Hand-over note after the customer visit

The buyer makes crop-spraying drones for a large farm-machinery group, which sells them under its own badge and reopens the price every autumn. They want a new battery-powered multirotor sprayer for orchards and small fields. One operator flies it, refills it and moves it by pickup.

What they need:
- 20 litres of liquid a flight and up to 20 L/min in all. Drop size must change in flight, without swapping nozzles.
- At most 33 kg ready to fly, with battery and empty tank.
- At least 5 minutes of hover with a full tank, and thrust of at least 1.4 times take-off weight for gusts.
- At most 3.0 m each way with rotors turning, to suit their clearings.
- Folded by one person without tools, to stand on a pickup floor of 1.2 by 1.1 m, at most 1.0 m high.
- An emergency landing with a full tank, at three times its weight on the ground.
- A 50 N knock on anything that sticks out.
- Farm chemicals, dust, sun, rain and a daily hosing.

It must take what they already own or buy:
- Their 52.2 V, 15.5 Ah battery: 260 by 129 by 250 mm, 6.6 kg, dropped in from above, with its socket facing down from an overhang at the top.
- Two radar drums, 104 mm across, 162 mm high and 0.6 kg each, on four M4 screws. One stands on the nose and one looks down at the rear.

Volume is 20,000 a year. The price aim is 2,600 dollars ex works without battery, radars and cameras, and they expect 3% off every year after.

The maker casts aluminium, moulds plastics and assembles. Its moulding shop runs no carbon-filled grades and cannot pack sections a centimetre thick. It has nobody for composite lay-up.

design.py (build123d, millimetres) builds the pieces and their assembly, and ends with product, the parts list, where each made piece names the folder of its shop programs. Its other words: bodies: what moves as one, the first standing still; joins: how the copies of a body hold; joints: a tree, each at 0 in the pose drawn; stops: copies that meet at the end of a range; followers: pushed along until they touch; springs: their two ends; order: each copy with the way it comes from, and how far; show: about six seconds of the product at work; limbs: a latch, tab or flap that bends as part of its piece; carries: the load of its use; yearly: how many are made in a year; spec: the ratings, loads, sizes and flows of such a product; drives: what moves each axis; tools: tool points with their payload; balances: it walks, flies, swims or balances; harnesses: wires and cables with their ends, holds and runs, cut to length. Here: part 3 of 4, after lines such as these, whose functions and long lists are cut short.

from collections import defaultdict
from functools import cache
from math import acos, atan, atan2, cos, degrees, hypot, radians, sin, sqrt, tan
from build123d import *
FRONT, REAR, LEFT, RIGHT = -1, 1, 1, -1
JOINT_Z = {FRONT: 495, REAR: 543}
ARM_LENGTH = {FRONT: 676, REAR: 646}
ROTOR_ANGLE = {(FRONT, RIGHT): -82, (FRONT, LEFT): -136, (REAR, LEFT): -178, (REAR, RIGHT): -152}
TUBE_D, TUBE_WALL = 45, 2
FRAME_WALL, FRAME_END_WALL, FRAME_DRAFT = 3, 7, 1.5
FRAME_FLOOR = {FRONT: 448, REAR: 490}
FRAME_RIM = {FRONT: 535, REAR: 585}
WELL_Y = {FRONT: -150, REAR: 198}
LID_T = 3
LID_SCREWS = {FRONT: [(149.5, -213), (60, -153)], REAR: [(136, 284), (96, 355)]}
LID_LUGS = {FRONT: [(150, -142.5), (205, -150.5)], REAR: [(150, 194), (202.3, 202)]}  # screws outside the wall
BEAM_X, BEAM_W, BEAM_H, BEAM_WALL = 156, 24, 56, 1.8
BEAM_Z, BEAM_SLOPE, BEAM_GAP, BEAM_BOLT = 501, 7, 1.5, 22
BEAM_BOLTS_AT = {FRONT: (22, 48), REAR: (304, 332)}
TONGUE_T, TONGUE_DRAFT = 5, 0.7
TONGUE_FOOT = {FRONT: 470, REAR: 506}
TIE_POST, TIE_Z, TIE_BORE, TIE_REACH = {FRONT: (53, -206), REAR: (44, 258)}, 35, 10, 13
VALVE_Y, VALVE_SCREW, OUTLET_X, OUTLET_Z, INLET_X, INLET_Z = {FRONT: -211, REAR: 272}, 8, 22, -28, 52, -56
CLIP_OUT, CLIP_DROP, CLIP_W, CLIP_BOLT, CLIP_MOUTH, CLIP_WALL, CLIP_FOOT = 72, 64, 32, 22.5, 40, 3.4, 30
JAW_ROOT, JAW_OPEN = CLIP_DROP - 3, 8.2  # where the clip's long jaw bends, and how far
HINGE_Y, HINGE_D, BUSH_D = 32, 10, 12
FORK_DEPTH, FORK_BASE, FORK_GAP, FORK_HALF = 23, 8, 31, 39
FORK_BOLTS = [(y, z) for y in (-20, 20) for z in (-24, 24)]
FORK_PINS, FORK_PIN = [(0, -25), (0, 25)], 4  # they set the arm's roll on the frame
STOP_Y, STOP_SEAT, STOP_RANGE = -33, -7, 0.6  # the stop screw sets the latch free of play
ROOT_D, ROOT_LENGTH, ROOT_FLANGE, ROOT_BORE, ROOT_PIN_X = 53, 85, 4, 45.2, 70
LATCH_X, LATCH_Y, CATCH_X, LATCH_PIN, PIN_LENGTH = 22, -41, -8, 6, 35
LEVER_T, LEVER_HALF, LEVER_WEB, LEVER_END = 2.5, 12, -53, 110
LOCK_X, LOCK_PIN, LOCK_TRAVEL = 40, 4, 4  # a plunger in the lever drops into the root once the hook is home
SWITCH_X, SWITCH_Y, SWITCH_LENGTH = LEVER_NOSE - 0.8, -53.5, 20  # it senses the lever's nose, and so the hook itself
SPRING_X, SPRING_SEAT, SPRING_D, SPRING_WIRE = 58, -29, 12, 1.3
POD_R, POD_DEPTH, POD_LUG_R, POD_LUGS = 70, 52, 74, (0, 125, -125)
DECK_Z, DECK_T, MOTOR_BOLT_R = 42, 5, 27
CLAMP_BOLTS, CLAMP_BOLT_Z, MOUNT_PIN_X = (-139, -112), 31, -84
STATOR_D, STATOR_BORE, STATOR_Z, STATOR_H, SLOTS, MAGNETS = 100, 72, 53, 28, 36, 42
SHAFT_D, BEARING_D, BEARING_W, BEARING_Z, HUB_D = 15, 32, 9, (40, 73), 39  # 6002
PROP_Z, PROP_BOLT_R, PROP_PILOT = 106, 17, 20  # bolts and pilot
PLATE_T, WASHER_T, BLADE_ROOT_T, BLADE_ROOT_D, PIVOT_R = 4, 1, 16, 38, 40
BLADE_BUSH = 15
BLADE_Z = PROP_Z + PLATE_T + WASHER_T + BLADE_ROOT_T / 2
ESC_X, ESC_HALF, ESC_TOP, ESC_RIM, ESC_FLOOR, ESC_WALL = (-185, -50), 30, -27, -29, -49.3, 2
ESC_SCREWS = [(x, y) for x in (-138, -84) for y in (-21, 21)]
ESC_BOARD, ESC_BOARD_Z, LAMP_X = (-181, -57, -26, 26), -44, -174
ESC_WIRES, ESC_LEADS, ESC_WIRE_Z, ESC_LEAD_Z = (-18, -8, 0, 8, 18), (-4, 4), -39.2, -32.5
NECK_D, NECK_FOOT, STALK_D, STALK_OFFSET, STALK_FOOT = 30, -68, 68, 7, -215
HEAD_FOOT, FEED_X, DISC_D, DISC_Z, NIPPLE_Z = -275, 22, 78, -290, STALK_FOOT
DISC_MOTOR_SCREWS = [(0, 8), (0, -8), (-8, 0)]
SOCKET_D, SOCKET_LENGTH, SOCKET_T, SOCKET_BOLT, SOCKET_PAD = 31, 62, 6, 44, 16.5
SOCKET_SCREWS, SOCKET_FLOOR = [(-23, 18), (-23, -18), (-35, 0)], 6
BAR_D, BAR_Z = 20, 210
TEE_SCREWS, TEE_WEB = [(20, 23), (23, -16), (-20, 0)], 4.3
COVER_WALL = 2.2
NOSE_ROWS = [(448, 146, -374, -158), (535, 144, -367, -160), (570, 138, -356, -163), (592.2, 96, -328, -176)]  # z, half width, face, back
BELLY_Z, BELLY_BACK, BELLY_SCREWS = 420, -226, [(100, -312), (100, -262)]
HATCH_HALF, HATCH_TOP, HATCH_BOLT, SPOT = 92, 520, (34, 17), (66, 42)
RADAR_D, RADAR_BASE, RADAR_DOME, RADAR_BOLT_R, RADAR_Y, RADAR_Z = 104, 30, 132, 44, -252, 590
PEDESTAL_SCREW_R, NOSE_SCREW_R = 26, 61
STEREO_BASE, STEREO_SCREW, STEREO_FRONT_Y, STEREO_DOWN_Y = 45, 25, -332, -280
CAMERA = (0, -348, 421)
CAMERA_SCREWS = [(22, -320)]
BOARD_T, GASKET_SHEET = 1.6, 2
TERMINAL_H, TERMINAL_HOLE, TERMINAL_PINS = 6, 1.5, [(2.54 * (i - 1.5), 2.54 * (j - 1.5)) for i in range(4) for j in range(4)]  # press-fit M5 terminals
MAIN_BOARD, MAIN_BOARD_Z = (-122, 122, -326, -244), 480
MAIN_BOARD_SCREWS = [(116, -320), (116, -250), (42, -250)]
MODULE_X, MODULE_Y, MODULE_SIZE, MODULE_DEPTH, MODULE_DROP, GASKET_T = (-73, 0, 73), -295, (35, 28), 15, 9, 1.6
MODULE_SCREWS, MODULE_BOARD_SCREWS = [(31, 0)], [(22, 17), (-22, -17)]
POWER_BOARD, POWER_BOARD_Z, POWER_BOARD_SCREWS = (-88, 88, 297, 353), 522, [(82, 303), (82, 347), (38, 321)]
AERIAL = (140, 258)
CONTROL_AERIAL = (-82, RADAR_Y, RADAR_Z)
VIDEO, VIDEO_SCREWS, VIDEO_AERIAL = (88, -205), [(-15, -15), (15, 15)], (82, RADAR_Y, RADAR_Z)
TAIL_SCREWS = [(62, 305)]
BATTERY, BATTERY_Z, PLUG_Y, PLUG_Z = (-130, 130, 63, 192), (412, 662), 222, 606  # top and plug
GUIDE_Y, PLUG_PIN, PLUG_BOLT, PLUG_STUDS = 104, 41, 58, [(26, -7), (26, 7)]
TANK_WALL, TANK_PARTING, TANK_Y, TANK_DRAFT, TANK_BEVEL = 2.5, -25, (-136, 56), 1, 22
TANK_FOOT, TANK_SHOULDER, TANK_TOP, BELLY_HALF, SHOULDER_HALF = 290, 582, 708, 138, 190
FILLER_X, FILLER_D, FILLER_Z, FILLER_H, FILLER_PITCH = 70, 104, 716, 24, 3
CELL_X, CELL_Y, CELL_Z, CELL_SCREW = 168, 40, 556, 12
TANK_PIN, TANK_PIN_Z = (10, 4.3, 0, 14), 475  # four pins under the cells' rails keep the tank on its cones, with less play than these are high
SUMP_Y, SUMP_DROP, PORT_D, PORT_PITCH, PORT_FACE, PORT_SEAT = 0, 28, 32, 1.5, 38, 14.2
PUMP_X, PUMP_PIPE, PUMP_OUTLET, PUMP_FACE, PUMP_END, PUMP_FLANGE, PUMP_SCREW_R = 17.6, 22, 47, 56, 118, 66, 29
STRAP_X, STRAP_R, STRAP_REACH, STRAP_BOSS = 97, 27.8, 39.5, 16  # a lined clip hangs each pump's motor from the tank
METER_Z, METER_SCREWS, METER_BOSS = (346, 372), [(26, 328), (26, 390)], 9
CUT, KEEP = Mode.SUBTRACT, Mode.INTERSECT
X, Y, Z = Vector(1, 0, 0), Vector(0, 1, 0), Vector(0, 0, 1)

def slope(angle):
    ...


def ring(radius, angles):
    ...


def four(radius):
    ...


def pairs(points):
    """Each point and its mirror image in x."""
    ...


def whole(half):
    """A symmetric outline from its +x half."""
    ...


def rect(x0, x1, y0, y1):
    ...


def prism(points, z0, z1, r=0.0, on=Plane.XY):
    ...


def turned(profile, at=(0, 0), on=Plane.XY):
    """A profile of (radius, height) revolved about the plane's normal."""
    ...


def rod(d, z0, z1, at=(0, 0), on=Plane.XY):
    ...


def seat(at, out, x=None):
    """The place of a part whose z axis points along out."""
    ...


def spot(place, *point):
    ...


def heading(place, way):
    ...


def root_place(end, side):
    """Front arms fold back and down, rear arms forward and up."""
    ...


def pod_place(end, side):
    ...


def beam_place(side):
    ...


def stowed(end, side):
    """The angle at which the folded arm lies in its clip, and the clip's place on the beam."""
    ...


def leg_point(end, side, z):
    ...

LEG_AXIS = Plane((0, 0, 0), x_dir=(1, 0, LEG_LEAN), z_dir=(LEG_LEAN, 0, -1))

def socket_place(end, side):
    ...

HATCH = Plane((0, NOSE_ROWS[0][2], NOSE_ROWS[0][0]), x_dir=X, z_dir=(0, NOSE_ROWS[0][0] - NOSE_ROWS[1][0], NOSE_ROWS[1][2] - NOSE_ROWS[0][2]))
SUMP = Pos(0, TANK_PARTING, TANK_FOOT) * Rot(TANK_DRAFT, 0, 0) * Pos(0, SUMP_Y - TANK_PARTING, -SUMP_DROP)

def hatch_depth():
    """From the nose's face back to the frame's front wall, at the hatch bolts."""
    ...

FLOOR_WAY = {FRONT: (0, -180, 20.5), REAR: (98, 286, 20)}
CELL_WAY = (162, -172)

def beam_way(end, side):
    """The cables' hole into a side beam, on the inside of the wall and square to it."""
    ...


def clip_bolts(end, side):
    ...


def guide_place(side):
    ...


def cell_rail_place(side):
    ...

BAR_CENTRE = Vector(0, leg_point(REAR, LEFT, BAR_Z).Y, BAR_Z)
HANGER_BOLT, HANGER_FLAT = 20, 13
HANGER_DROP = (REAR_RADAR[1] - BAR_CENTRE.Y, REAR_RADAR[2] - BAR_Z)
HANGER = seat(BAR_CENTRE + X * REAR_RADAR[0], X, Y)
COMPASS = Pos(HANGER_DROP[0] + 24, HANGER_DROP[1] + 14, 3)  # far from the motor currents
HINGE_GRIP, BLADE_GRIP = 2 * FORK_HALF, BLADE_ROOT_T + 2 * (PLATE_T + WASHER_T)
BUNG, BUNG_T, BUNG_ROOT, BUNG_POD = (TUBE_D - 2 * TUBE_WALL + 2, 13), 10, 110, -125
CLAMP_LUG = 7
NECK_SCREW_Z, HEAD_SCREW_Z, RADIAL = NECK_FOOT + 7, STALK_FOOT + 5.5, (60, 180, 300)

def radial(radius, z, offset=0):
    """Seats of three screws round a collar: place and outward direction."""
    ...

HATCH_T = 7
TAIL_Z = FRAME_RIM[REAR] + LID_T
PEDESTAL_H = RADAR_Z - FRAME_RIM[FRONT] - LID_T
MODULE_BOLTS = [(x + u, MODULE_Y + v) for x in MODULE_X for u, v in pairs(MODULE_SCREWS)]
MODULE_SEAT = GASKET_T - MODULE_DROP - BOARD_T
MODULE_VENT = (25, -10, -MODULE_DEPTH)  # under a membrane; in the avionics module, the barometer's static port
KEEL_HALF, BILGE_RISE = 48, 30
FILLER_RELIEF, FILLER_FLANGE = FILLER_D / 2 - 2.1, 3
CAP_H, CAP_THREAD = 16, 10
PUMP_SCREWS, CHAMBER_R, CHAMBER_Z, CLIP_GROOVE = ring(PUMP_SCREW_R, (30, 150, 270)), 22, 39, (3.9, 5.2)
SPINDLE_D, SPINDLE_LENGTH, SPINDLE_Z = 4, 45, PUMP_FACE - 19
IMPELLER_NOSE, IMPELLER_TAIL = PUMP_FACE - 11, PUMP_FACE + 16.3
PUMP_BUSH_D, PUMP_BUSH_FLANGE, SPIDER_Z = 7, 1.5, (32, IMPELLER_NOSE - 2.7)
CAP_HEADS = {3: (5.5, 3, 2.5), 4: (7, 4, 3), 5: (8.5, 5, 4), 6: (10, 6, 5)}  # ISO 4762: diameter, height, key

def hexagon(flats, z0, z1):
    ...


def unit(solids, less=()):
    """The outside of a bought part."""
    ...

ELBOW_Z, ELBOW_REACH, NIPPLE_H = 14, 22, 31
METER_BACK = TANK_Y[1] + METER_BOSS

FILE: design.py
def make_tank_vent():
    return turned([(4.8, -6), (5.8, -6), (6.7, -3), (6.05, -3), (6.05, 0), (11, 0), (11, 9, 4), (0, 9), (0, 6), (4.8, 6)])


def make_load_cell():
    body = turned([(0, 3), (9.5, 3), (9.5, 12), (8.4, 12), (8.4, 15.8), (4.6, 24, 1.5), (0, 24)])
    return unit([prism(rect(-14, 17, -15, 17), 0, 3, 4), body], [rod(3.4, 0, 3, (k, k)) for k in (3 - CELL_SCREW, CELL_SCREW)])


def make_radar_base():
    return unit(turned([(0, 0), (RADAR_D / 2, 0, 1), (RADAR_D / 2, RADAR_BASE), (0, RADAR_BASE)]), [rod(4, 0, 9, at) for at in four(RADAR_BOLT_R)])


def make_radome():
    return turned([(0, RADAR_BASE), (RADAR_D / 2, RADAR_BASE), (RADAR_D / 2 - 2, RADAR_BASE + RADAR_DOME, 12), (0, RADAR_BASE + RADAR_DOME)])


def make_stereo_camera():
    lenses = [turned([(0, 20), (7, 20), (7, 23, 1), (4.5, 23), (0, 22)], (x, 0)) for x in (-STEREO_BASE, STEREO_BASE)]
    holes = [h for x in (-STEREO_SCREW, STEREO_SCREW) for h in (rod(3, 0, 7, (x, 0)), rod(3, -11, -4, (10, x), Plane.ZX))]
    return unit([prism(rect(-58, 58, -11, 11), 0, 20, 4), *lenses], holes)


def make_camera_gimbal():
    top = FRAME_FLOOR[FRONT] - CAMERA[2]
    cheeks = [prism([(-12, -12, 11), (12, -12, 11), (12, top), (-12, top)], x0, x1, on=Plane.YZ) for x0, x1 in ((-24, -18), (18, 31))]
    return unit([prism(rect(-31, 31, -14, 34), top - 3, top, 2), *cheeks], [rod(8.1, -22, 22, on=Plane.YZ), *(rod(3.4, 0, top, (x, y - CAMERA[1])) for x, y in pairs(CAMERA_SCREWS))])


def make_camera_head():
    drum = turned([(0, -17.9), (17, -17.9, 4), (17, 17.9, 4), (0, 17.9)], on=Plane.YZ)
    return unit([drum, rod(8, -21.9, 21.9, on=Plane.YZ), turned([(0, 0), (9, 0), (9, 21, 1), (6, 21), (0, 20)], on=Plane.XZ)])


def make_video_transmitter():
    grooves = [prism(rect(x - 1.2, x + 1.2, -21, 21), 10, 14) for x in range(-15, 16, 5)]
    return unit(prism(rect(-20, 20, -20, 20), 0, 14, 3), [*grooves, *(rod(3, 0, 7, at) for at in VIDEO_SCREWS)])


def make_compass():
    return prism(rect(-10, 10, -10, 10), 0, 8, 2)


def make_spotlight():
    return turned([(0, -20), (12, -20), (12, 0), (16, 0), (15, 4, 1), (11, 4), (0, 2.5)])


def make_aerial():
    return turned([(0, -10), (6, -10), (6, 0), (17, 0), (17, 38), (21, 40), (21, 48), (17, 50), (16, 82, 4), (0, 82)])


def make_control_aerial():
    return prism(rect(-5, 5, -40, 40), -1, 0, 1)


def make_tank_socket():
    return turned([(0, -14), (10, -14), (10, 0), (12.5, 0), (12, 4), (4.5, 4), (4.5, -6), (0, -6)])


def make_panel_nut(d, flats, high):
    return unit(hexagon(flats, 0, high), rod(d, 0, high))


PLUG_H, PLUG_DEPTH, PLUG_FLANGE, PLUG_SLEEVE = PLUG_Z - TAIL_Z, 16, 5.2, 7


def make_battery_socket():
    """It floats on two rubber bushes, and its tapered pins line it up before the blades enter."""
    blades = [prism(whole([(5, PLUG_H), (5, PLUG_H + 12), (3.5, PLUG_H + 14)]), x - 0.8, x + 0.8, on=Plane.YZ) for x in range(-30, 31, 6)]
    pins = [turned([(0, PLUG_H), (4, PLUG_H), (4, PLUG_H + 16), (1, PLUG_H + 24), (0, PLUG_H + 24)], at) for at in pairs([(PLUG_PIN, 0)])]
    barriers = [prism(rect(side * 16, side * 36, -1, 1), -PLUG_DEPTH - 7, -PLUG_DEPTH) for side in (LEFT, RIGHT)]
    solids = [prism(rect(-PLUG_BOLT - 11, PLUG_BOLT + 11, -19, 19), PLUG_FLANGE - 3, PLUG_FLANGE, 6), prism(rect(-36, 36, -13, 13), -PLUG_DEPTH, PLUG_FLANGE, 3),
              prism(rect(-47, 47, -13, 13), PLUG_FLANGE, PLUG_H, 4), *blades, *pins, *barriers]
    return unit(solids, [*(rod(12, 0, PLUG_FLANGE, at) for at in pairs([(PLUG_BOLT, 0)]))])


def make_battery():
    (x0, x1, y0, y1), (foot, top) = BATTERY, BATTERY_Z
    ledge, middle = guide_place(LEFT).position.Z - 33.1, (y0 + y1) / 2
    with BuildPart() as piece:
        add(prism(rect(*BATTERY), foot, top, 16))
        chamfer(piece.edges().group_by(Axis.Z)[0] + piece.edges().group_by(Axis.Z)[-1], 8)
        add(prism(rect(-62, 62, y1 - 20, PLUG_Y + 23), PLUG_Z, top - 8, 10))
        handle = whole([(92, top - 2), (78, top + 38, 14)]) + whole([(74, top - 2), (66, top + 24, 8)])[::-1]
        add(prism(handle, -middle - 12, 12 - middle, on=Plane.XZ))
        add(rod(16, top - 9, top - 6, (0, PLUG_Y)))  # power button
        for side in (LEFT, RIGHT):
            add(prism(rect(GUIDE_Y - 12.3, GUIDE_Y + 12.3, ledge, ledge + 130), side * x1, side * (x1 + 13), 1.2, Plane.YZ))
            add(prism([(side * x1, ledge - 2.75), (side * (x1 + 2), ledge - 2.75), (side * x1, ledge - 12)], -GUIDE_Y - 9, 9 - GUIDE_Y, on=Plane.XZ))  # sprung catch
        add([prism(rect(x - 3, x + 3, y - 2, y + 2), foot + 20, foot + 170) for x in range(-96, 97, 16) for y in (y0, y1)], mode=CUT)
        add(prism(rect(-33, 33, PLUG_Y - 5.2, PLUG_Y + 5.2), PLUG_Z, PLUG_Z + 14.5), mode=CUT)
        add([rod(8.2, PLUG_Z, PLUG_Z + 25, at) for at in pairs([(PLUG_PIN, PLUG_Y)])], mode=CUT)
    return piece.part


# ---------------------------------------------------------------- where each copy goes, and in what order

PLACES, BODIES, JOINS = defaultdict(list), defaultdict(list, frame=[]), []
JOINTS, STOPS, SPRINGS, DRIVES, LIMBS, FOLLOWERS = [], [], [], [], [], []


class Stage:
    """A sub-assembly. Places and ways in are given in its own frame."""

    def __init__(self, name, base=Location(), body="frame"):
        self.name, self.base, self.body, self.steps = name, base, body, []

    def place(self, piece, at=Location(), body=None):
        PLACES[piece].append(self.base * at)
        copy = f"{piece}-{len(PLACES[piece])}"
        BODIES[body or self.body].append(copy)
        return copy

    def step(self, copies, way, travel):
        self.steps.append({"put": copies, "from": heading(self.base, way), "travel": travel} if any("put" in s for s in self.steps) else {"put": copies})

    def put(self, piece, at=Location(), way=Z, travel=60, body=None, **joins):
        copy = self.place(piece, at, body)
        self.step([copy], way, travel)
        JOINS.extend([copy, other, kind] for kind, other in joins.items())
        return copy

    def fit(self, piece, points, out, travel=45, body=None, **joins):
        """Screws, nuts and the like, which all come from one side."""
        copies = [self.place(piece, seat(at, out), body) for at in points]
        self.step(copies, out, travel)
        JOINS.extend([copy, other, kind] for copy in copies for kind, other in joins.items())
        return copies

    def take(self, other, way, travel):
        self.steps.append({"group": other.name, "steps": other.steps})
        self.step(["@" + other.name], way, travel)

    def hinge(self, name, moves, at=(0, 0, 0), axis=Z, on=None, **more):
        JOINTS.append({"name": name, "type": "hinge", "on": on or self.body, "moves": moves, "at": spot(self.base, *at), "axis": heading(self.base, axis), **more})


def level(points, z):
    return [(x, y, z) for x, y in points]


ARMS = {(FRONT, RIGHT): "front right", (FRONT, LEFT): "front left", (REAR, LEFT): "rear left", (REAR, RIGHT): "rear right"}
LATCH_OPEN, BLADE_SWING, BLADE_STOWED = 14.6, 117, 91
STOWED_SPLAY = {FRONT: 14, REAR: -5}  # the folded blades point a little away from the body
aircraft = Stage("aircraft")
CLIPS, SWITCHES, STOP_SCREWS, BUNGS, TIES, HOSE_GROMMETS = {}, {}, {}, {}, {}, {}


def build_frame(s):
    s.put("Front frame")
    for side in (LEFT, RIGHT):
        s.put("Side beam", beam_place(side), Y, 80)
    for end in (FRONT, REAR):
        if end == REAR:
            s.put("Rear frame", way=Y, travel=80)
        for side in (LEFT, RIGHT):
            heads = [spot(beam_place(side), side * BEAM_W / 2, y, z) for y in BEAM_BOLTS_AT[end] for z in (-BEAM_BOLT, BEAM_BOLT)]
            s.put("Grommet 20", beam_way(end, side), heading(beam_way(end, side), Z), 8)
            s.fit("Button screw M5x40", heads, X * side)
            s.fit("Lock nut M5", [(side * (BEAM_X - TONGUE_T - (p.Z + 3 - TONGUE_FOOT[end]) * slope(TONGUE_DRAFT)), p.Y, p.Z) for p in heads], X * -side, 15)
    for (end, side), name in ARMS.items():
        root = root_place(end, side)
        fork = Stage(name + " fork", root)
        ears = fork.put("Hinge fork")
        fork.fit("Fork pin", [(FORK_BASE - FORK_DEPTH, y, z) for y, z in FORK_PINS], -X, press=ears)
        STOP_SCREWS[end, side] = fork.put("Cap screw M5x12", seat((-CAP_HEADS[5][1], STOP_Y, 0), X), X, glue=ears)  # thread locker
        wall = "Front frame-1" if end == FRONT else "Rear frame-1"
        SWITCHES[end, side] = s.put("Latch switch", root * seat((SWITCH_X, SWITCH_Y, 0), X), heading(root, X), 30, glue=wall)  # thread locker
        s.take(fork, heading(root, X), 40)
        *others, corner = sorted(FORK_BOLTS, key=lambda bolt: -end * spot(root, 0, *bolt).Y)
        s.fit("Cap screw M6x25", [spot(root, FORK_BASE - FORK_DEPTH, y, z) for y, z in others], heading(root, X))
        s.fit("Lock nut M6", [spot(root, -FORK_DEPTH - FRAME_END_WALL, y, z) for y, z in others], heading(root, -X), 11)
        # The nut in the frame's corner comes in a spanner, which holds it for its screw
        nut = s.place("Lock nut M6", root * seat((-FORK_DEPTH - FRAME_END_WALL, *corner), -X))
        s.steps.append({"put": [nut], "path": [heading(root, (-X - Y).normalized()) * 40, Z * 120]})
        s.fit("Cap screw M6x25", [spot(root, FORK_BASE - FORK_DEPTH, *corner)], heading(root, X))
        rail = 3 * (end == FRONT)
        if rail:
            s.put("Left cell rail" if side == LEFT else "Right cell rail", cell_rail_place(side), X * -side)
        s.fit("Button screw M4x40" if rail else "Button screw M4x35", [p - X * side * (BEAM_W + rail) for p in clip_bolts(end, side)], X * -side)
        CLIPS[end, side] = s.put("Arm clip", stowed(end, side)[1], X * side)
        nuts = [s.place("Lock nut M4", seat(p + X * side * 4.5, X * side)) for p in clip_bolts(end, side)]
        s.steps.append({"put": nuts, "path": [X * side * 10, Y * -end * CLIP_W, X * side * 100]})
    for side in (LEFT, RIGHT):
        s.put("Battery guide", guide_place(side), X * -side)
        s.fit("Button screw M4x35", [spot(guide_place(side), 0, y, -BEAM_W) for y in (-BEAM_BOLT, BEAM_BOLT)], X * side)
        s.fit("Lock nut M4", [spot(guide_place(side), 0, y, 3) for y in (-BEAM_BOLT, BEAM_BOLT)], X * -side)
        for y in (-CELL_Y, CELL_Y):
            cell = cell_rail_place(side) * Pos(CELL_X - BEAM_X + 3, side * y, 0)
            s.put("Load cell", cell)
            s.fit("Button screw M3x6", [spot(cell, k, k, 3) for k in (3 - CELL_SCREW, CELL_SCREW)], Z)

def build_landing_gear(whole_craft):
    s = Stage("landing gear")
    s.put("Crossbar", Pos(BAR_CENTRE))
    radar = Stage("rear radar", HANGER)
    radar.put("Compass", COMPASS, glue=radar.put("Radar hanger"))
    radar.step([radar.place(part, Pos(*HANGER_DROP) * Rot(180, 0, 0)) for part in ("Radar base", "Radome")], -Z, 40)
    radar.fit("Button screw M4x10", [(HANGER_DROP[0] + x, HANGER_DROP[1] + y, 3) for x, y in four(RADAR_BOLT_R)], Z)
    s.take(radar, X, 280)
    s.fit("Button screw M4x35", [spot(radar.base, HANGER_FLAT, 0, HANGER_BOLT)], Y)
    s.fit("Lock nut M4", [spot(radar.base, -HANGER_FLAT, 0, HANGER_BOLT)], -Y)
    for side, name in ((LEFT, "Left"), (RIGHT, "Right")):
        leg = Stage(name.lower() + " leg")
        leg.put(name + " hoop")
        for end in (FRONT, REAR):
            at = socket_place(end, side)
            leg.put("Leg socket", at, heading(at, -LEG_AXIS.z_dir), 70)
            for part, way in (("Button screw M5x40", -side * end), ("Lock nut M5", side * end)):
                leg.fit(part, [spot(at, *(LEG_AXIS.z_dir * SOCKET_BOLT + Y * way * SOCKET_PAD))], heading(at, Y * way))
        up = (leg_point(REAR, side, BAR_Z + 1) - leg_point(REAR, side, BAR_Z)).normalized()
        tee = seat(leg_point(REAR, side, BAR_Z), (X * -side).cross(up), up.cross((X * -side).cross(up)))
        s.put("Tee half", tee, heading(tee, Z))
        s.take(leg, heading(tee, -Z), 40)
        s.put("Tee mate", tee, heading(tee, -Z), 40)
        for part, way in (("Button screw M4x16", side), ("Lock nut M4", -side)):
            s.fit(part, [spot(tee, x, y, way * TEE_WEB) for x, y in TEE_SCREWS], heading(tee, Z * way), 25)
    whole_craft.take(s, -Z, 80)
    whole_craft.fit("Button screw M5x12", [spot(socket_place(*arm), u, v, SOCKET_FLOOR) for arm in ARMS for u, v in SOCKET_SCREWS], Z, 110)


def valve_place(end):
    return Pos(0, VALVE_Y[end], FRAME_FLOOR[end]) * Rot(0, 0, 90 - 90 * end)


def build_electronics(s):
    floor = FRAME_FLOOR[FRONT]
    s.put("Stereo camera", seat((0, STEREO_DOWN_Y, floor), -Z, X), -Z)
    s.fit("Button screw M3x8", [(x, STEREO_DOWN_Y, floor + FRAME_WALL) for x in (-STEREO_SCREW, STEREO_SCREW)], Z)
    stack = Stage("avionics stack", Pos(0, 0, MAIN_BOARD_Z))
    stack.put("Distribution board")
    for x, name in zip(MODULE_X, ("Radio", "Avionics", "Spray")):
        stack.put("Module gasket", Pos(x, MODULE_Y, -GASKET_SHEET), -Z)
        module = Stage(name.lower() + " module", stack.base * Pos(x, MODULE_Y, -GASKET_T))
        module.fit("Vent membrane", [MODULE_VENT], -Z, glue=module.put("Module case"))
        module.put(name + " board", Pos(0, 0, MODULE_SEAT))
        module.fit("Button screw M3x6", level(MODULE_BOARD_SCREWS, MODULE_SEAT + BOARD_T), Z)
        stack.take(module, -Z, 40)
    stack.fit("Button screw M3x8", level(MODULE_BOLTS, BOARD_T), Z)
    s.take(stack, Z, 100)
    s.fit("Button screw M3x8", level(pairs(MAIN_BOARD_SCREWS), MAIN_BOARD_Z + BOARD_T), Z)
    s.put("Power board", Pos(0, 0, POWER_BOARD_Z), travel=100)
    s.fit("Button screw M3x8", level(pairs(POWER_BOARD_SCREWS), POWER_BOARD_Z + BOARD_T), Z)
    for end in (FRONT, REAR):
        s.fit("Tank socket" if end == FRONT else "Grommet 20", [(*FLOOR_WAY[end][:2], FRAME_FLOOR[end])], -Z)
        if end == FRONT:
            s.fit("Socket nut", [(*FLOOR_WAY[end][:2], floor + FRAME_WALL)], Z)
        for side, (x, y) in zip((LEFT, RIGHT), pairs([TIE_POST[end]])):
            TIES[end, side] = s.put("Cable clip", seat((x, y, FRAME_FLOOR[end] + TIE_Z), Z, X * side))
            s.fit("Button screw M4x8", [(x, y, FRAME_FLOOR[end] + TIE_Z + 2.4)], Z)
            HOSE_GROMMETS[end, side] = s.put("Grommet 12", seat((side * OUTLET_X, VALVE_Y[end], FRAME_FLOOR[end]), -Z), -Z)
        s.put("Spray valve", valve_place(end), -Z)
        s.fit("Button screw M4x8", [spot(valve_place(end), 0, y, FRAME_WALL) for y in (-VALVE_SCREW, VALVE_SCREW)], Z)
    s.step([s.place("Camera gimbal", Pos(CAMERA)), s.place("Camera head", Pos(CAMERA), "camera")], -Z, 60)
    s.fit("Button screw M3x8", level(pairs(CAMERA_SCREWS), floor - 3), -Z)
    s.hinge("camera tilt", "camera", CAMERA, X, range=[-20, 90])
    DRIVES.append({"joint": "camera tilt", "by": ["Camera gimbal-1", "Camera head-1"], "rated": 0.03, "peak": 0.06, "speed": 90})


def build_motor(name, pod, arm, rotor):
    s, bell = Stage(name + " motor", pod, arm), Stage(name + " bell", rotor.base, rotor.body)
    base = s.put("Stator base")
    stator = [s.place(part, Pos(0, 0, STATOR_Z)) for part in ("Stator core", "Stator winding")]
    s.step(stator, -Z, 60)
    cup = bell.put("Motor bell")
    magnets = bell.put("Magnet ring", Pos(0, 0, STATOR_Z - 1), -Z, glue=cup)
    shaft = bell.put("Motor shaft", travel=80, press=cup)
    JOINS.append([stator[0], base, "glue"])
    for z in reversed(BEARING_Z):
        outer, inner = s.place("Bearing outer ring", Pos(0, 0, z)), s.place("Bearing inner ring", Pos(0, 0, z), rotor.body)
        s.step([outer, inner], -Z, 60)
        JOINS.extend([[outer, base, "press"], [inner, shaft, "press"]])
        if z == BEARING_Z[1]:
            s.put("Bearing spacer", Pos(0, 0, BEARING_Z[0] + BEARING_W), -Z)
            s.put("Shaft spacer", Pos(0, 0, BEARING_Z[0] + BEARING_W), -Z, body=rotor.body)
    s.take(bell, Z, 80)
    s.fit("Shaft retainer", [(0, 0, BEARING_Z[0])], -Z, body=rotor.body)
    s.put("Button screw M6x12", seat((0, 0, BEARING_Z[0] - 1.6), -Z), -Z, body=rotor.body, glue=shaft)  # thread locker
    s.hinge(name + " rotor", rotor.body)
    DRIVES.append({"joint": name + " rotor", "by": [stator[0], magnets], "rated": 8, "peak": 17, "speed": 14400})
    return s


def build_propeller(name, s, blade):
    s.put("Blade plate", Pos(0, 0, PROP_Z))
    spacers = s.fit("Plate spacer", level(four(PROP_BOLT_R), PROP_Z + PLATE_T), Z)
    top = PROP_Z + BLADE_GRIP
    for k in (1, 2):
        pivot, body = Rot(0, 0, 180 * (k - 1)) * Pos(PIVOT_R, 0, BLADE_Z), f"{name} blade {k}"
        s.put("Blade washer", pivot * Pos(0, 0, -BLADE_ROOT_T / 2 - WASHER_T))
        bushed = Stage(body, s.base * pivot, body)
        copy = bushed.put(blade)
        bushed.put("Blade bush", Pos(0, 0, -BLADE_BUSH / 2), press=copy)
        s.take(bushed, Z, 60)
        washer = s.put("Blade washer", pivot * Pos(0, 0, BLADE_ROOT_T / 2))
        s.hinge(body, body, pivot.position, range=[-BLADE_SWING, BLADE_SWING], holds_by=[washer, copy])
        STOPS.extend({"joint": body, "at": way * BLADE_SWING, "between": [copy, spacers[2 * k - 2 - (way < 0)]]} for way in (1, -1))
    s.put("Blade plate", Pos(0, 0, top - PLATE_T))
    s.fit("Blade bolt", [(x, 0, top) for x in (-PIVOT_R, PIVOT_R)], Z)
    for part, drop in (("Washer", 0), ("Lock nut M8", 1.6)):
        s.fit(part, [(x, 0, PROP_Z - drop) for x in (-PIVOT_R, PIVOT_R)], -Z)


def build_sprayer(name, pod, arm):
    s, head, disc = Stage(name + " stalk", pod, arm), Stage(name + " spray head", pod, arm), name + " disc"
    s.put("Pod bowl")
    stalk = Stage(name + " stalk with inserts", pod, arm)
    cone = stalk.put("Spray stalk")
    for at, out in radial(NECK_D / 2 - 0.1, NECK_SCREW_Z):
        stalk.fit("Insert M3x4", [at], out, press=cone)
    s.take(stalk, -Z, 60)
    for at, out in radial(NECK_D / 2 + 4.27, NECK_SCREW_Z):
        s.fit("Button screw M3x8", [at], out)
    cup = head.put("Spray head")
    for at, out in radial(STALK_D / 2 - 2.7, HEAD_SCREW_Z, STALK_OFFSET):
        head.fit("Insert M3x3", [at], out, press=cup)
    head.put("Feed ring", Pos(0, 0, HEAD_FOOT), -Z, weld=cup)
    head.put("Hose nipple", Pos(FEED_X, 0, NIPPLE_Z), travel=80)
    motor = [head.place("Disc motor", Pos(0, 0, HEAD_FOOT + 2.5)), head.place("Disc motor rotor", Pos(0, 0, HEAD_FOOT + 2.5), disc)]
    head.step(motor, Z, 100)
    head.fit("Button screw M3x6", level(DISC_MOTOR_SCREWS, HEAD_FOOT), -Z)
    head.put("Spray disc", Pos(0, 0, DISC_Z), -Z, body=disc)
    head.put("Button screw M3x8", seat((0, 0, DISC_Z), -Z), -Z, body=disc, glue=motor[1])  # thread locker
    s.take(head, -Z, 40)
    for at, out in radial(STALK_D / 2 - 0.05, HEAD_SCREW_Z, STALK_OFFSET):
        s.fit("Button screw M3x6", [at], out)
    s.hinge(disc, disc)
    DRIVES.append({"joint": disc, "by": motor, "rated": 0.1, "peak": 0.2, "speed": 84000})
    return s


def build_arm(whole_craft, end, side):
    name, root, pod = ARMS[end, side], root_place(end, side), pod_place(end, side)
    arm, latch, turn = name + " arm", name + " latch", ROTOR_ANGLE[end, side] - degrees(atan2(*reversed(tuple(heading(pod, X))[:2])))
    s, lever = Stage(arm, root, arm), Stage(latch, root, latch)
    knuckle = s.put("Arm root")
    for way in (1, -1):
        s.put("Hinge bush", seat((0, HINGE_Y, way * (FORK_GAP - 1.05)), Z * way), Z * way, 20, press=knuckle)
    spring = s.put("Latch spring", seat((SPRING_X, LEVER_WEB, 0), Y), -Y)
    hook = lever.put("Latch lever")
    lever.put("Spring rivet", seat((SPRING_X, LEVER_WEB, 0), Y), Y, stake=hook)
    s.take(lever, -Y, 50)
    s.put("Latch pin", Pos(LATCH_X, LATCH_Y, -PIN_LENGTH / 2), press=knuckle)
    up, lock = 1 if heading(root, Z).Z > 0 else -1, name + " lock"
    plunger = seat((LOCK_X, LATCH_Y, up * (LEVER_HALF + LEVER_T)), Z * up)
    s.step([s.place("Plunger body", plunger, latch), s.place("Plunger knob", plunger, lock)], Z * up, 20)
    boom = Stage(name + " boom", Location(), arm)
    tube = boom.put(name.capitalize() + " tube", root, glue=knuckle)
    BUNGS[end, side] = [boom.put("Arm bung", place * seat((x - BUNG_T / 2, 0, 0), X), heading(root, X * way), glue=tube) for place, x, way in ((root, BUNG_ROOT, -1), (pod, BUNG_POD, 1))]
    s.take(boom, X, 100)
    for way in (1, -1):
        s.fit("Button screw M5x10", [(ROOT_PIN_X, 0, way * 30)], Z * way)

    s.base = pod
    s.put("Motor mount", way=X, travel=100, clamp=tube)
    for way in (1, -1):
        s.fit("Button screw M5x10", [(MOUNT_PIN_X, way * 30, 0)], Y * way)
    for part, way in (("Cap screw M4x20", 1), ("Lock nut M4", -1)):
        s.fit(part, [(x, way * CLAMP_LUG, CLAMP_BOLT_Z) for x in CLAMP_BOLTS], Y * way)
    propeller = Stage(name + " propeller", pod * Rot(0, 0, turn), name + " rotor")
    fold = len(JOINTS)
    s.take(build_motor(name, pod, arm, propeller), Z, 40)
    s.fit("Cap screw M5x16", level(four(MOTOR_BOLT_R), DECK_Z - DECK_T), -Z, glue=knuckle.replace("Arm root", "Stator base"))  # thread locker
    esc = Stage(name + " controller", pod, arm)
    case = esc.put("Controller case")
    esc.put("Red lens" if end == FRONT else "Green lens", Pos(LAMP_X, 0, ESC_FLOOR), -Z, glue=case)
    esc.put("Thermal pad", Pos(0, 0, ESC_FLOOR + ESC_WALL), glue=case)
    esc.put("Controller board", Pos(0, 0, ESC_BOARD_Z))
    esc.put("Wire seal", Pos(ESC_X[1] + 0.4, 0, 0), glue=case)
    esc.put("Controller lid", glue=case)  # a bead of sealant: the controller is changed as a unit
    s.take(esc, -Z, 40)
    s.fit("Cap screw M3x30", level(ESC_SCREWS, ESC_FLOOR), -Z)
    s.take(build_sprayer(name, pod, arm), -Z, 70)
    s.fit("Cap screw M3x10", level(ring(POD_LUG_R, POD_LUGS), -4), -Z)
    whole_craft.take(s, heading(root, X), 60)

    joint = Stage(name + " hinge", root)
    joint.steps = whole_craft.steps
    joint.fit("Hinge bolt", [(0, HINGE_Y, up * FORK_HALF)], Z * up, 80)
    for part, drop in (("Washer", 0), ("Lock nut M8", 1.6)):
        joint.fit(part, [(0, HINGE_Y, -up * (FORK_HALF + drop))], Z * -up, 14)
    catch = joint.put("Latch pin", Pos(CATCH_X, LATCH_Y, -PIN_LENGTH / 2), Z * up, 35, press=knuckle.replace("Arm root", "Hinge fork"))
    angle = round(stowed(end, side)[0], 2)
    after = {lock: LOCK_TRAVEL, latch: LATCH_OPEN, name + " rotor": round((270 - turn) % 360 - 180 + side * STOWED_SPLAY[end]), name + " blade 1": BLADE_STOWED, name + " blade 2": -BLADE_STOWED}
    if end == REAR:  # the front arm folds first
        first = next(j for j in JOINTS if j["name"] == ARMS[FRONT, side] + " fold")
        after = {**first["after"], first["name"]: first["range"][1], **after}
    joint.hinge(name + " fold", arm, (0, HINGE_Y, 0), range=[0, angle], holds_by=[hook, catch], after=after)
    JOINTS.insert(fold, JOINTS.pop())
    joint.hinge(latch, latch, (LATCH_X, LATCH_Y, 0), on=arm, range=[0, LATCH_OPEN], after={lock: LOCK_TRAVEL})
    JOINTS.append({"name": lock, "type": "slide", "on": latch, "moves": lock, "at": (root * plunger).position, "axis": heading(root, Z * up), "range": [0, LOCK_TRAVEL]})
    STOPS.extend([{"joint": name + " fold", "at": 0, "between": [knuckle, STOP_SCREWS[end, side]]}, {"joint": name + " fold", "at": angle, "between": [tube, CLIPS[end, side]]},
                  {"joint": latch, "at": 0, "between": [hook, catch]}, {"joint": latch, "at": LATCH_OPEN, "between": [hook, tube]}])
    SPRINGS.append({"copy": spring, "from": [arm, spot(root, SPRING_X, SPRING_SEAT, 0)], "to": [latch, spot(root, SPRING_X, LEVER_WEB, 0)]})
    clip, jaw = stowed(end, side)[1], name + " clip jaw"
    LIMBS.append({"name": jaw, "of": CLIPS[end, side], "box": [(CLIP_OUT - TUBE_D, JAW_ROOT, -CLIP_W), (CLIP_OUT + TUBE_D, CLIP_DROP + TUBE_D, CLIP_W)],
                  "at": spot(clip, CLIP_OUT - (TUBE_D + CLIP_WALL) / 2, JAW_ROOT, 0), "axis": heading(clip, Z), "range": [0, JAW_OPEN]})
    FOLLOWERS.append({"joint": jaw, "between": [jaw, tube], "toward": -1})
    build_propeller(name, propeller, "Anticlockwise blade" if end == side else "Clockwise blade")
    return propeller


def build_covers(s):
    top = FRAME_RIM[FRONT] + LID_T
    lid, mast = Stage("front lid"), Stage("front radar", Pos(0, RADAR_Y, top))
    lid.put("Front lid", Pos(0, 0, FRAME_RIM[FRONT]))
    lid.fit("Grommet 12", level(pairs([CELL_WAY]), top), Z)
    lid.put("Stereo camera", seat((0, STEREO_FRONT_Y, top + 11), -Y, X))
    lid.fit("Button screw M3x8", [(x, STEREO_FRONT_Y - 10, FRAME_RIM[FRONT]) for x in (-STEREO_SCREW, STEREO_SCREW)], -Z)
    lid.put("Video transmitter", Pos(*VIDEO, top))
    lid.fit("Button screw M3x8", [(VIDEO[0] + x, VIDEO[1] + y, FRAME_RIM[FRONT]) for x, y in VIDEO_SCREWS], -Z)
    pedestal = mast.put("Radar pedestal")
    mast.fit("Insert M3x4", level(four(NOSE_SCREW_R), PEDESTAL_H), Z, press=pedestal)
    mast.step([mast.place(part, Pos(0, 0, PEDESTAL_H)) for part in ("Radar base", "Radome")], Z, 40)
    mast.fit("Button screw M4x10", level(four(RADAR_BOLT_R), PEDESTAL_H - 4), -Z, 70)
    lid.take(mast, Z, 60)
    lid.fit("Button screw M4x12", [(x, RADAR_Y + y, FRAME_RIM[FRONT]) for x, y in four(PEDESTAL_SCREW_R)], -Z)
    s.take(lid, Z, 60)
    lid = Stage("rear lid", Pos(0, 0, FRAME_RIM[REAR]))
    plate = lid.put("Rear lid")
    lid.fit("Clinch nut", level(pairs(TAIL_SCREWS), 0), -Z, press=plate)
    plug, bolts = Stage("battery socket", Pos(0, PLUG_Y, TAIL_Z)), pairs([(PLUG_BOLT, PLUG_Y)])
    plug.put("Battery socket")
    plug.fit("Grommet 12", pairs([(PLUG_BOLT, 0, PLUG_FLANGE)]), Z)
    plug.fit("Socket sleeve", pairs([(PLUG_BOLT, 0, 0)]), Z)
    lid.take(plug, Z, 60)
    lid.fit("Socket washer", level(bolts, LID_T + PLUG_SLEEVE), Z)
    lid.fit("Button screw M4x20", level(bolts, LID_T + PLUG_SLEEVE + 1.2), Z)
    lid.fit("Lock nut M4", level(bolts, 0), -Z)
    lid.fit("Satellite aerial", level(pairs([AERIAL]), LID_T), Z)
    lid.fit("Aerial nut", level(pairs([AERIAL]), 0), -Z)
    s.take(lid, Z, 60)
    for end in (FRONT, REAR):
        s.fit("Button screw M5x10", level(pairs(LID_SCREWS[end] + LID_LUGS[end]), FRAME_RIM[end] + LID_T), Z)
    s.put("Tail cover")
    s.fit("Button screw M4x8", level(pairs(TAIL_SCREWS), TAIL_Z + 2.5), Z)
    nose = Stage("nose")
    cover = nose.put("Nose cover")
    nose.put("Control aerial", Pos(CONTROL_AERIAL), -Z, glue=cover)
    nose.put("Video aerial", Pos(VIDEO_AERIAL), -Z, glue=cover)
    s.take(nose, Z, 340)
    s.fit("Button screw M3x6", [(x, RADAR_Y + y, NOSE_ROWS[-1][0]) for x, y in four(NOSE_SCREW_R)], Z)
    hatch = Stage("hatch", HATCH.location)
    hatch.put("Nose hatch")
    hatch.fit("Spotlight", level(pairs([SPOT]), HATCH_T), Z)
    hatch.fit("Spotlight nut", level(pairs([SPOT]), HATCH_T - COVER_WALL), -Z)
    s.take(hatch, HATCH.z_dir, 60)
    s.fit("Button screw M4x8", [HATCH.from_local_coords((x, y, 2.5 - hatch_depth())) for x, y in pairs([HATCH_BOLT])], HATCH.z_dir, 60)
    s.put("Belly cover", way=-Z)
    s.fit("Button screw M3x8", level(pairs(BELLY_SCREWS), FRAME_FLOOR[FRONT] - 2.2), -Z)


def pump_place(side):
    return SUMP * seat((side * PUMP_X, 0, 0), X * side, Z * -side)


def strap_place(side):
    return Pos(SUMP.position + X * side * STRAP_X) * Rot(-TANK_DRAFT, 0, 0)


def build_pump(side):
    name = "left pump" if side == LEFT else "right pump"
    s, wet = Stage(name, pump_place(side)), Stage(name + " can", pump_place(side))
    head = s.put("Pump head")
    s.put("Union nut", Pos(0, 0, -PUMP_X), -Z)
    s.put("Circlip", Pos(0, 0, CLIP_GROOVE[0] + 0.05), -Z, 20, snap=head)
    s.put("Inlet seal", Pos(0, 0, -1.6), -Z)
    s.put("Rim seal", Pos(0, 0, PUMP_FACE - 0.58))
    s.put("Hose elbow", seat((0, 40, PUMP_OUTLET), Y, Z), Y)
    can = wet.put("Pump can")
    spindle = wet.put("Pump spindle", Pos(0, 0, SPINDLE_Z), -Z, overmould=can)
    wet.fit("Thrust washer", [(0, 0, PUMP_FACE + 19)], -Z)
    wheel = Stage(name + " impeller", s.base, name)
    impeller = wheel.put("Impeller")
    wheel.put("Impeller magnet", press=impeller)
    for z, way in ((IMPELLER_NOSE, -Z), (IMPELLER_TAIL, Z)):
        wheel.fit("Pump bush", [(0, 0, z)], way, press=impeller)
    wet.take(wheel, -Z, 50)
    wet.fit("Thrust washer", [(0, 0, SPIDER_Z[1] + 1)], -Z)
    s.take(wet, Z, 40)
    motor = [s.place("Pump motor"), s.place("Pump motor rotor", body=name)]
    s.step(motor, Z, 40)
    s.fit("Cap screw M3x16", level(PUMP_SCREWS, PUMP_FACE + 6), Z)
    s.fit("Lock nut M3", level(PUMP_SCREWS, PUMP_FACE - 4.65), -Z, 15)
    clip = [s.place(part, s.base.inverse() * strap_place(side)) for part in ("Pump clip", "Pump clip liner")]
    s.step(clip, Z, 70)
    JOINS.append([clip[1], motor[0], "clamp"])
    s.put("Pump cover", Pos(0, 0, PUMP_END))
    s.fit("Button screw M3x16", [(x, 0, PUMP_END + 12) for x in (-17, 17)], Z)
    s.hinge(name, name)
    DRIVES.append({"joint": name, "by": motor, "rated": 0.15, "peak": 0.3, "speed": 54000})
    return s


def build_tank(whole_craft):
    s, filler = Stage("tank"), Pos(FILLER_X, TANK_PARTING, FILLER_Z)
    tank = s.put("Tank")
    neck = s.put("Filler neck", filler, weld=tank)
    sump = s.put("Sump", SUMP, -Z, weld=tank)
    for k, (side, way) in enumerate([(LEFT, -1), (LEFT, 1), (RIGHT, -1), (RIGHT, 1)], 1):
        at = Pos(side * CELL_X, TANK_PARTING + way * CELL_Y, TANK_SHOULDER + CELL_Y * slope(TANK_DRAFT)) * Rot(way * TANK_DRAFT, 0, 0)
        s.put("Tank foot", at, -Z, 30, weld=tank, rests=f"Load cell-{k}")
    for x, z in pairs(METER_SCREWS):
        boss = s.put("Meter boss", seat((x, TANK_Y[1], z), Y), Y, weld=tank)
        s.fit("Insert M4x6", [(x, METER_BACK, z)], Y, press=boss)
    lean = 2 / (TANK_SHOULDER - TANK_FOOT - BILGE_RISE)
    wall = BELLY_HALF - (TANK_SHOULDER - TANK_PIN_Z) * lean - CELL_Y * slope(TANK_DRAFT)
    pins = [seat((side * wall, TANK_PARTING + way * CELL_Y, TANK_PIN_Z), (side, way * slope(TANK_DRAFT), -lean)) for side in (LEFT, RIGHT) for way in (1, -1)]
    for pin in pins:
        boss = s.put("Meter boss", pin, heading(pin, Z), weld=tank)
        s.fit("Insert M4x6", [spot(pin, 0, 0, METER_BOSS)], heading(pin, Z), press=boss)
    eyes = [strap_place(side) * Pos(0, -STRAP_REACH, STRAP_R) * Rot(0, 0, 90 - 90 * side) for side in (LEFT, RIGHT)]
    for eye in eyes:
        s.fit("Insert M6x8", [eye.position], heading(eye, -Z), press=s.put("Strap boss", eye, -Z, weld=tank))
    s.put("Flow meter", way=Y)
    s.fit("Button screw M4x8", [(x, METER_BACK + 3, z) for x, z in pairs(METER_SCREWS)], Y)
    s.put("Filler strainer", filler * Pos(0, 0, FILLER_FLANGE), travel=130, rests=neck)
    cap = Stage("cap", filler * Pos(0, 0, FILLER_H + 1.6 - CAP_H))
    lid = cap.put("Tank cap")
    cap.put("Cap gasket", Pos(0, 0, CAP_H - GASKET_SHEET), -Z)
    cap.put("Tank vent", Pos(0, 0, CAP_H + 3), snap=lid)
    s.take(cap, Z, 40)
    s.base = SUMP
    s.fit("Level probe", [(0, -22, 0)], -Y)
    s.put("Outlet strainer", way=-Z, travel=80)
    s.put("Filter gasket", Pos(0, 0, -PORT_FACE - GASKET_SHEET), -Z)
    s.put("Filter cap", Rot(180, 0, 0), -Z)
    for side in (LEFT, RIGHT):
        s.take(build_pump(side), X * side, 40)
    s.base = Location()
    s.fit("Button screw M6x12", [spot(eye, 0, 0, -2) for eye in eyes], heading(eyes[0], -Z))
    whole_craft.take(s, Z, 600)
    for pin in pins:
        whole_craft.fit("Tank pin", [spot(pin, 0, 0, METER_BOSS)], heading(pin, Z))
        whole_craft.fit("Button screw M4x20", [spot(pin, 0, 0, METER_BOSS + TANK_PIN[3])], heading(pin, Z))


build_frame(aircraft)
build_landing_gear(aircraft)
build_electronics(aircraft)
propellers = [build_arm(aircraft, end, side) for end, side in ARMS]
build_tank(aircraft)
build_covers(aircraft)
for number, stage in enumerate(propellers, 1):
    aircraft.take(stage, heading(stage.base, Z), 60)
    aircraft.fit("Cap screw M5x40", [spot(stage.base, x, y, PROP_Z + BLADE_GRIP) for x, y in four(PROP_BOLT_R)], heading(stage.base, Z),
                 body=stage.body, glue=f"Motor bell-{number}")  # thread locker
aircraft.put("Battery", travel=320, snap="Battery guide-1")
JOINS.append(["Battery-1", "Battery guide-2", "snap"])


# ---------------------------------------------------------------- sockets of the boards: kind, place, nets

MOTOR_BUS, SENSOR_BUS, SPRAY_BUS = ([bus + "_H", bus + "_L"] for bus in ("MOTOR", "CAN", "SPRAY"))
LINK = ["+5V_REAR", "LATCH3", "LATCH4", "VALVE2", *MOTOR_BUS, *SENSOR_BUS]
SIDES = {LEFT: "left", RIGHT: "right"}
PHASES, DISC_LEAD, ARM_BUS = "UVW", ["+52V_DISC", "GND", "DISC"], [*MOTOR_BUS, "GND"]  # the third pin takes the pair's screen
SUPPLY_PAD_X, BRIDGE_X, BRIDGE_HALF = -63.5, (-69, -122.5, -99.5), 5.6  # each phase has two half-bridges side by side
ESC_PADS = [("supply -", "GND", SUPPLY_PAD_X), *((phase, phase, x - BRIDGE_HALF - 1.6) for phase, x in zip(PHASES, BRIDGE_X)), ("supply +", "+52V", SUPPLY_PAD_X)]


def branch(name):
    """The 12 V of one socket, behind its own fuse."""
    return "+12V_" + name.upper().replace(" ", "_")


def outlet(name, at, *nets):
    return {name: ("sealed", at, [branch(name), *(nets or ("GND", *SENSOR_BUS))])}


def terminals(name, plus, minus):
    return {name + " +": ("M5", plus, ["+52V"]), name + " -": ("M5", minus, ["GND"])}


def arm_sockets(end, side, y, latch_at):
    name, x = SIDES[side] + " arm", side * (TIE_POST[end][0] + TIE_REACH)
    return {**terminals(name, (x - 9, y), (x + 9, y)), name: ("sealed", (x, y + end * 24), ARM_BUS),
            **outlet(SIDES[side] + " latch", (side * latch_at[0], latch_at[1]), "GND", f"LATCH{list(ARMS).index((end, side)) + 1}")}


ESC_SOCKETS = {**{name: ("pad", (x, y), [net]) for (name, net, x), y in zip(ESC_PADS, ESC_WIRES)}, "bus": ("GH side", (-141, 7.2), ARM_BUS), "disc": ("XH side", (-143, -4.3), DISC_LEAD)}
MAIN_SOCKETS = {**terminals("supply", (106, -254), (89, -254)), **arm_sockets(FRONT, LEFT, -254, (114, -266)), **arm_sockets(FRONT, RIGHT, -254, (114, -266)),
                "link": ("sealed", (-96, -257), LINK), "left aerial": ("U.FL", (-85, -276), ["GNSS1", "GND"]), "right aerial": ("U.FL", (-106, -276), ["GNSS2", "GND"]),
                "radio": ("U.FL", (-104, -312), ["RADIO", "GND"]), **outlet("left cells", (114, -284)), **outlet("right cells", (-114, -284)),
                "pumps": ("sealed", (-9, -257), ["+52V_PUMP1", "GND", *SPRAY_BUS, "+52V_PUMP2", "GND", *SPRAY_BUS]), **outlet("tank", (9, -257), "GND", *SPRAY_BUS, branch("tank"), "GND", "EMPTY"),
                **outlet("valve", (27, -257), "VALVE1"), **outlet("radar", (0, -284)), **outlet("front stereo", (-16, -306)), **outlet("down stereo", (-54, -312)),
                **outlet("gimbal", (18, -312)), **outlet("video", (114, -304)), **outlet("left lamp", (92, -313), "LAMPS"), **outlet("right lamp", (-92, -313), "LAMPS")}
POWER_SOCKETS = {**terminals("supply", (-20, 327), (-20, 345)), **arm_sockets(REAR, LEFT, 306, (81, 318)), **arm_sockets(REAR, RIGHT, 306, (81, 318)),
                 "link": ("sealed", (-30, 307), LINK), "battery": ("sealed", (-10, 308), SENSOR_BUS), **outlet("valve", (10, 308), "VALVE2"),
                 **outlet("radar", (81, 334)), **outlet("compass", (70, 342))}


# ---------------------------------------------------------------- harnesses
# 52 V: battery (fuse, switch and protection inside) - socket - AWG6 to each of the two bus boards - AWG10 and an XT90 pair to each controller board.
# Lift motors: three AWG10 phases from their controller boards. Disc motors: 52 V behind a 4 A fuse and a speed signal, from the same boards.
# Pumps: 52 V behind a 4 A fuse each, in the tank harness, which unplugs under the front frame.
# 5 V for the three modules comes straight from 52 V, from a converter on each bus board: either keeps the aircraft flying.
# 12 V, 4 A, three times: front sensors 2.2 A; video, front valve, spotlights and tank 2.2 A; rear 1.8 A. Each socket has its own fuse.
# Three CAN buses on twisted pairs: motors and sensors at 500 kbit/s, and the wet pumps and flow meter at 250.
# the stereo cameras work out their ranges themselves.

HARNESSES = []
ARM_AMPS, PHASE_AMPS, SMALL_MOTOR_AMPS = 31, 49, 2.9  # hovering with a full tank at the rated 8 N m, and spraying at the full rate
MAIN, POWER = ("Distribution board-1", MAIN_SOCKETS), ("Power board-1", POWER_SOCKETS)
WIRE_LOOP, HOSE_LOOP = {FRONT: 340, REAR: 352}, {FRONT: 385, REAR: 390}  # free lengths over the fold
POD_PLUGS = {"power": ("XT90", (-52, 0, 7)), "data": ("M5 3", (-54, 12, -5))}  # the controller unplugs in the pod
BUS_BOARD, BOARDS_IN = {FRONT: MAIN, REAR: POWER}, "Camera gimbal-1"


def socket(board, name, **more):
    return {"board": board[0], "ref": f"J{list(board[1]).index(name) + 1}", **more}


def tail(on, at, out, place=Location(), by="lead", row=None, **more):
    """Where wires or a hose leave a part, given in that part's frame."""
    return {"on": on, "by": by, "at": spot(place, *at), "out": heading(place, out), **({"row": heading(place, row)} if row else {}), **more}


def through(place, *points):
    return [spot(place, *point) for point in points]


def colour(net):
    return "red" if net[0] == "+" else "black" if net == "GND" else "yellow" if net.endswith("_H") else "green" if net.endswith("_L") else "white"


def strands(nets, start, stop, amps=0.1, size="AWG26 PTFE"):
    return [[net, f"{start}.{pin}", f"{stop}.{pin}", f"{size} {colour(net)}", amps] for pin, net in enumerate(nets, 1)]


def cable(nets, start, stop, amps):
    return {"kind": f"{len(nets)}x0.14 cable", "from": start, "to": stop, "cores": [[net, str(pin), str(pin), colour(net), amps] for pin, net in enumerate(nets, 1)]}


def twisted(nets, start, first, stop, second, kind="2x0.14 twisted pair cable"):
    """A CAN pair from two neighbouring pins to two others."""
    return {"kind": kind, "d": 2.8, "from": start, "to": stop, "cores": [[net, str(first + k), str(second + k), colour(net), 0.1] for k, net in enumerate(nets)]}


def screened(start, stop):
    return twisted(MOTOR_BUS, start, 1, stop, 1, "2x0.14 screened twisted pair cable")


def coax(start, stop):
    return {"kind": "coax", "d": 1.37, "from": start, "to": stop}


def hose(d, bore, start, stop):
    return {"kind": f"black PU hose {d}x{bore}", "d": d, "from": start, "to": stop}


def harness(name, after, ends, runs, wires=(), cables=(), holds=None):
    """A run is (start, cut length, points to lead it by, stop) and, if it has one, its cover."""
    runs = [{"via": [start, length, *points, stop], **({"cover": cover[0]} if cover else {})} for start, length, points, stop, *cover in runs]
    HARNESSES.append({"name": name, "after": after, "ends": ends, "holds": holds or {}, "runs": runs, "wires": list(wires), "cables": list(cables)})


def lead(name, board, plug, unit, length, points, amps, after=BOARDS_IN, **more):
    """A bought unit's own cable, plugged into a board."""
    harness(name, after, {"plug": socket(board, plug, keyed="label", **more), "unit": unit}, [("unit", length, points, "plug")], cables=[cable(board[1][plug][2], "plug", "unit", amps)])


def above(board, plug, height, dx=0, dy=0):
    x, y = board[1][plug][1]
    return x + dx, y + dy, (MAIN_BOARD_Z if board is MAIN else POWER_BOARD_Z) + height


def lug(board, name, out):
    # A copper tube lug on an M5 terminal; its screw, its spring washer and the silicone boot that seals them are left out
    return socket(board, name, by="ring M5", at=above(board, name, BOARD_T + TERMINAL_H), out=out, mm2=16)

def wire_arm(k, end, side):
    name, root, pod, bus, floor = ARMS[end, side], root_place(end, side), pod_place(end, side), BUS_BOARD[end], FRAME_FLOOR[end]
    esc, arm, (tie_x, tie_y), seal = (f"Controller board-{k}", ESC_SOCKETS), SIDES[side] + " arm", TIE_POST[end], ESC_X[1]
    pads = {pad: socket(esc, pad, out=heading(pod, X), after=f"Wire seal-{k}") for pad in ("supply +", "supply -", *PHASES)}

    def inline(plug, way, mates, **more):
        kind, at = POD_PLUGS[plug]
        return {"by": kind, "at": spot(pod, *at), "out": heading(pod, X * way), "row": heading(pod, Y), "body": name + " arm", "mates": f"{name} {mates}", **more}

    ends = {"plus": lug(bus, arm + " +", Y * -end), "minus": lug(bus, arm + " -", Y * -end), "bus": socket(bus, arm, keyed="label"),
            "valve": tail(f"Spray valve-{1 + (end == REAR)}", (side * OUTLET_X, VALVE_Y[end], floor + OUTLET_Z), Z, by="fitting"),
            **{plug: inline(plug, -1, plug + " tail.plug", fitted_in_place=True) for plug in POD_PLUGS},
            "head": tail(f"Hose nipple-{k}", (FEED_X, 0, NIPPLE_Z + NIPPLE_H), Z, pod, "fitting", after=f"Hose nipple-{k}")}
    holds = {"post": {"by": TIES[end, side], "at": (side * (tie_x + TIE_REACH), tie_y, floor + TIE_Z + TIE_BORE / 2 + 1.2), "along": Y * -end},
             "floor": {"by": HOSE_GROMMETS[end, side], "at": (side * OUTLET_X, VALVE_Y[end], floor + FRAME_WALL / 2), "along": Z},
             "root": {"by": BUNGS[end, side][0], "at": spot(root, BUNG_ROOT, 0, 0), "along": heading(root, X)},
             "pod": {"by": BUNGS[end, side][1], "at": spot(pod, BUNG_POD, 0, 0), "along": heading(root, X)}}
    loop = (side * 122, WELL_Y[end] + end * 20)
    runs = [("plus", 37, [], "post"), ("minus", 34, [], "post"), ("bus", 115, [above(bus, arm, 44, dy=-end * 20)], "post"),
            ("post", WIRE_LOOP[end], [(*loop, JOINT_Z[end] + end * 5), spot(root, -FORK_DEPTH, 0, 0) - Z * 6], "root", "braid"),
            ("valve", 30, [], "floor"), ("floor", HOSE_LOOP[end], [(side * 78, VALVE_Y[end] - end * 8, floor + 70), (*loop, floor + 72), spot(root, -FORK_DEPTH, 0, 0) + Z * 6], "root"),
            ("root", ARM_LENGTH[end] + BUNG_POD - BUNG_ROOT - BUNG_T + 4, [], "pod", "ties"), ("pod", 56, [], "power"), ("pod", 52, [], "data"),
            ("pod", 290, through(pod, (-60, -2, -6), (-14, -2, -26), (0, 0, -70), (10, 0, -125)), "head")]
    wires = [["+52V", "plus.1", "power.2", "AWG10 silicone red", ARM_AMPS], ["GND", "minus.1", "power.1", "AWG10 silicone black", ARM_AMPS]]
    harness(name + " arm", f"@{name} arm", ends, runs, wires, [hose(8, 6, "valve", "head"), screened("bus", "data")], holds)

    fitted = f"@{name} controller"
    ends = {"plug": inline("power", 1, "arm.power"), "plus": pads["supply +"], "minus": pads["supply -"]}
    runs = [("plug", 100, through(pod, (-16, way * 14, -12), (seal + 3, way * ESC_WIRES[-1], ESC_WIRE_Z)), pad) for way, pad in ((1, "plus"), (-1, "minus"))]
    harness(name + " power tail", fitted, ends, runs, [["+52V", "plug.2", "plus.1", "AWG10 silicone red", ARM_AMPS], ["GND", "plug.1", "minus.1", "AWG10 silicone black", ARM_AMPS]])
    ends = {"plug": inline("data", 1, "arm.data"), "board": socket(esc, "bus", fitted_in_place=True, after=f"Wire seal-{k}")}
    way = through(pod, (-14, 7, -19), *((x, ESC_LEADS[1], ESC_LEAD_Z) for x in (seal + 8, seal - 10, seal - 60)))
    harness(name + " data tail", fitted, ends, [("plug", 175, way, "board")], cables=[screened("plug", "board")])
    for phase, y in zip(PHASES, ESC_WIRES[1:]):
        coil = tail(f"Stator winding-{k}", (-y, 41, STATOR_Z - 5), -Z, pod, "bullet", amps=100, mm2=6)  # 5.5 mm gold bullets
        way = through(pod, (seal - 6, y, ESC_WIRE_Z), (seal + 6, y, ESC_WIRE_Z), (-16 - y / 2, 16 + y, ESC_WIRE_Z), (-y, 40, 0))
        length = round(146 - y + SUPPLY_PAD_X - ESC_SOCKETS[phase][1][0])
        harness(f"{name} phase {phase}", fitted, {"pad": pads[phase], "coil": coil}, [("pad", length, way, "coil")], [[phase, "pad.1", "coil.1", "AWG10 silicone black", PHASE_AMPS]])
    ends = {"plug": socket(esc, "disc", fitted_in_place=True, after=f"Wire seal-{k}"), "motor": tail(f"Disc motor-{k}", (0, 0, HEAD_FOOT + 42.5), Z, pod, "M8 3", X)}
    way = through(pod, *((x, ESC_LEADS[0], ESC_LEAD_Z) for x in (seal - 60, seal - 10, seal + 4)), (-14, -10, -34), (-5, -5, -70), (-5, -3, -160))
    harness(name + " disc", fitted, ends, [("plug", 325, way, "motor", "twisted")], strands(DISC_LEAD, "plug", "motor", SMALL_MOTOR_AMPS, "AWG22 PTFE"))

    latch = SIDES[side] + " latch"
    ends = {"plug": socket(bus, latch, keyed="label", fitted_in_place=True), "switch": tail(SWITCHES[end, side], (SWITCH_X - SWITCH_LENGTH, SWITCH_Y, 0), -X, root)}
    way = [above(bus, latch, 38, side * 2, -end * 12)]
    harness(name + " latch", BOARDS_IN, ends, [("switch", 90 if end == FRONT else 120, way, "plug", "twisted")], strands(bus[1][latch][2], "plug", "switch"))


def along_beam(side):
    """Through a side beam, from the rear frame to the front one."""
    return through(beam_place(side), *((0, y, 0) for y in (356, 330, 175, 20, -8)))
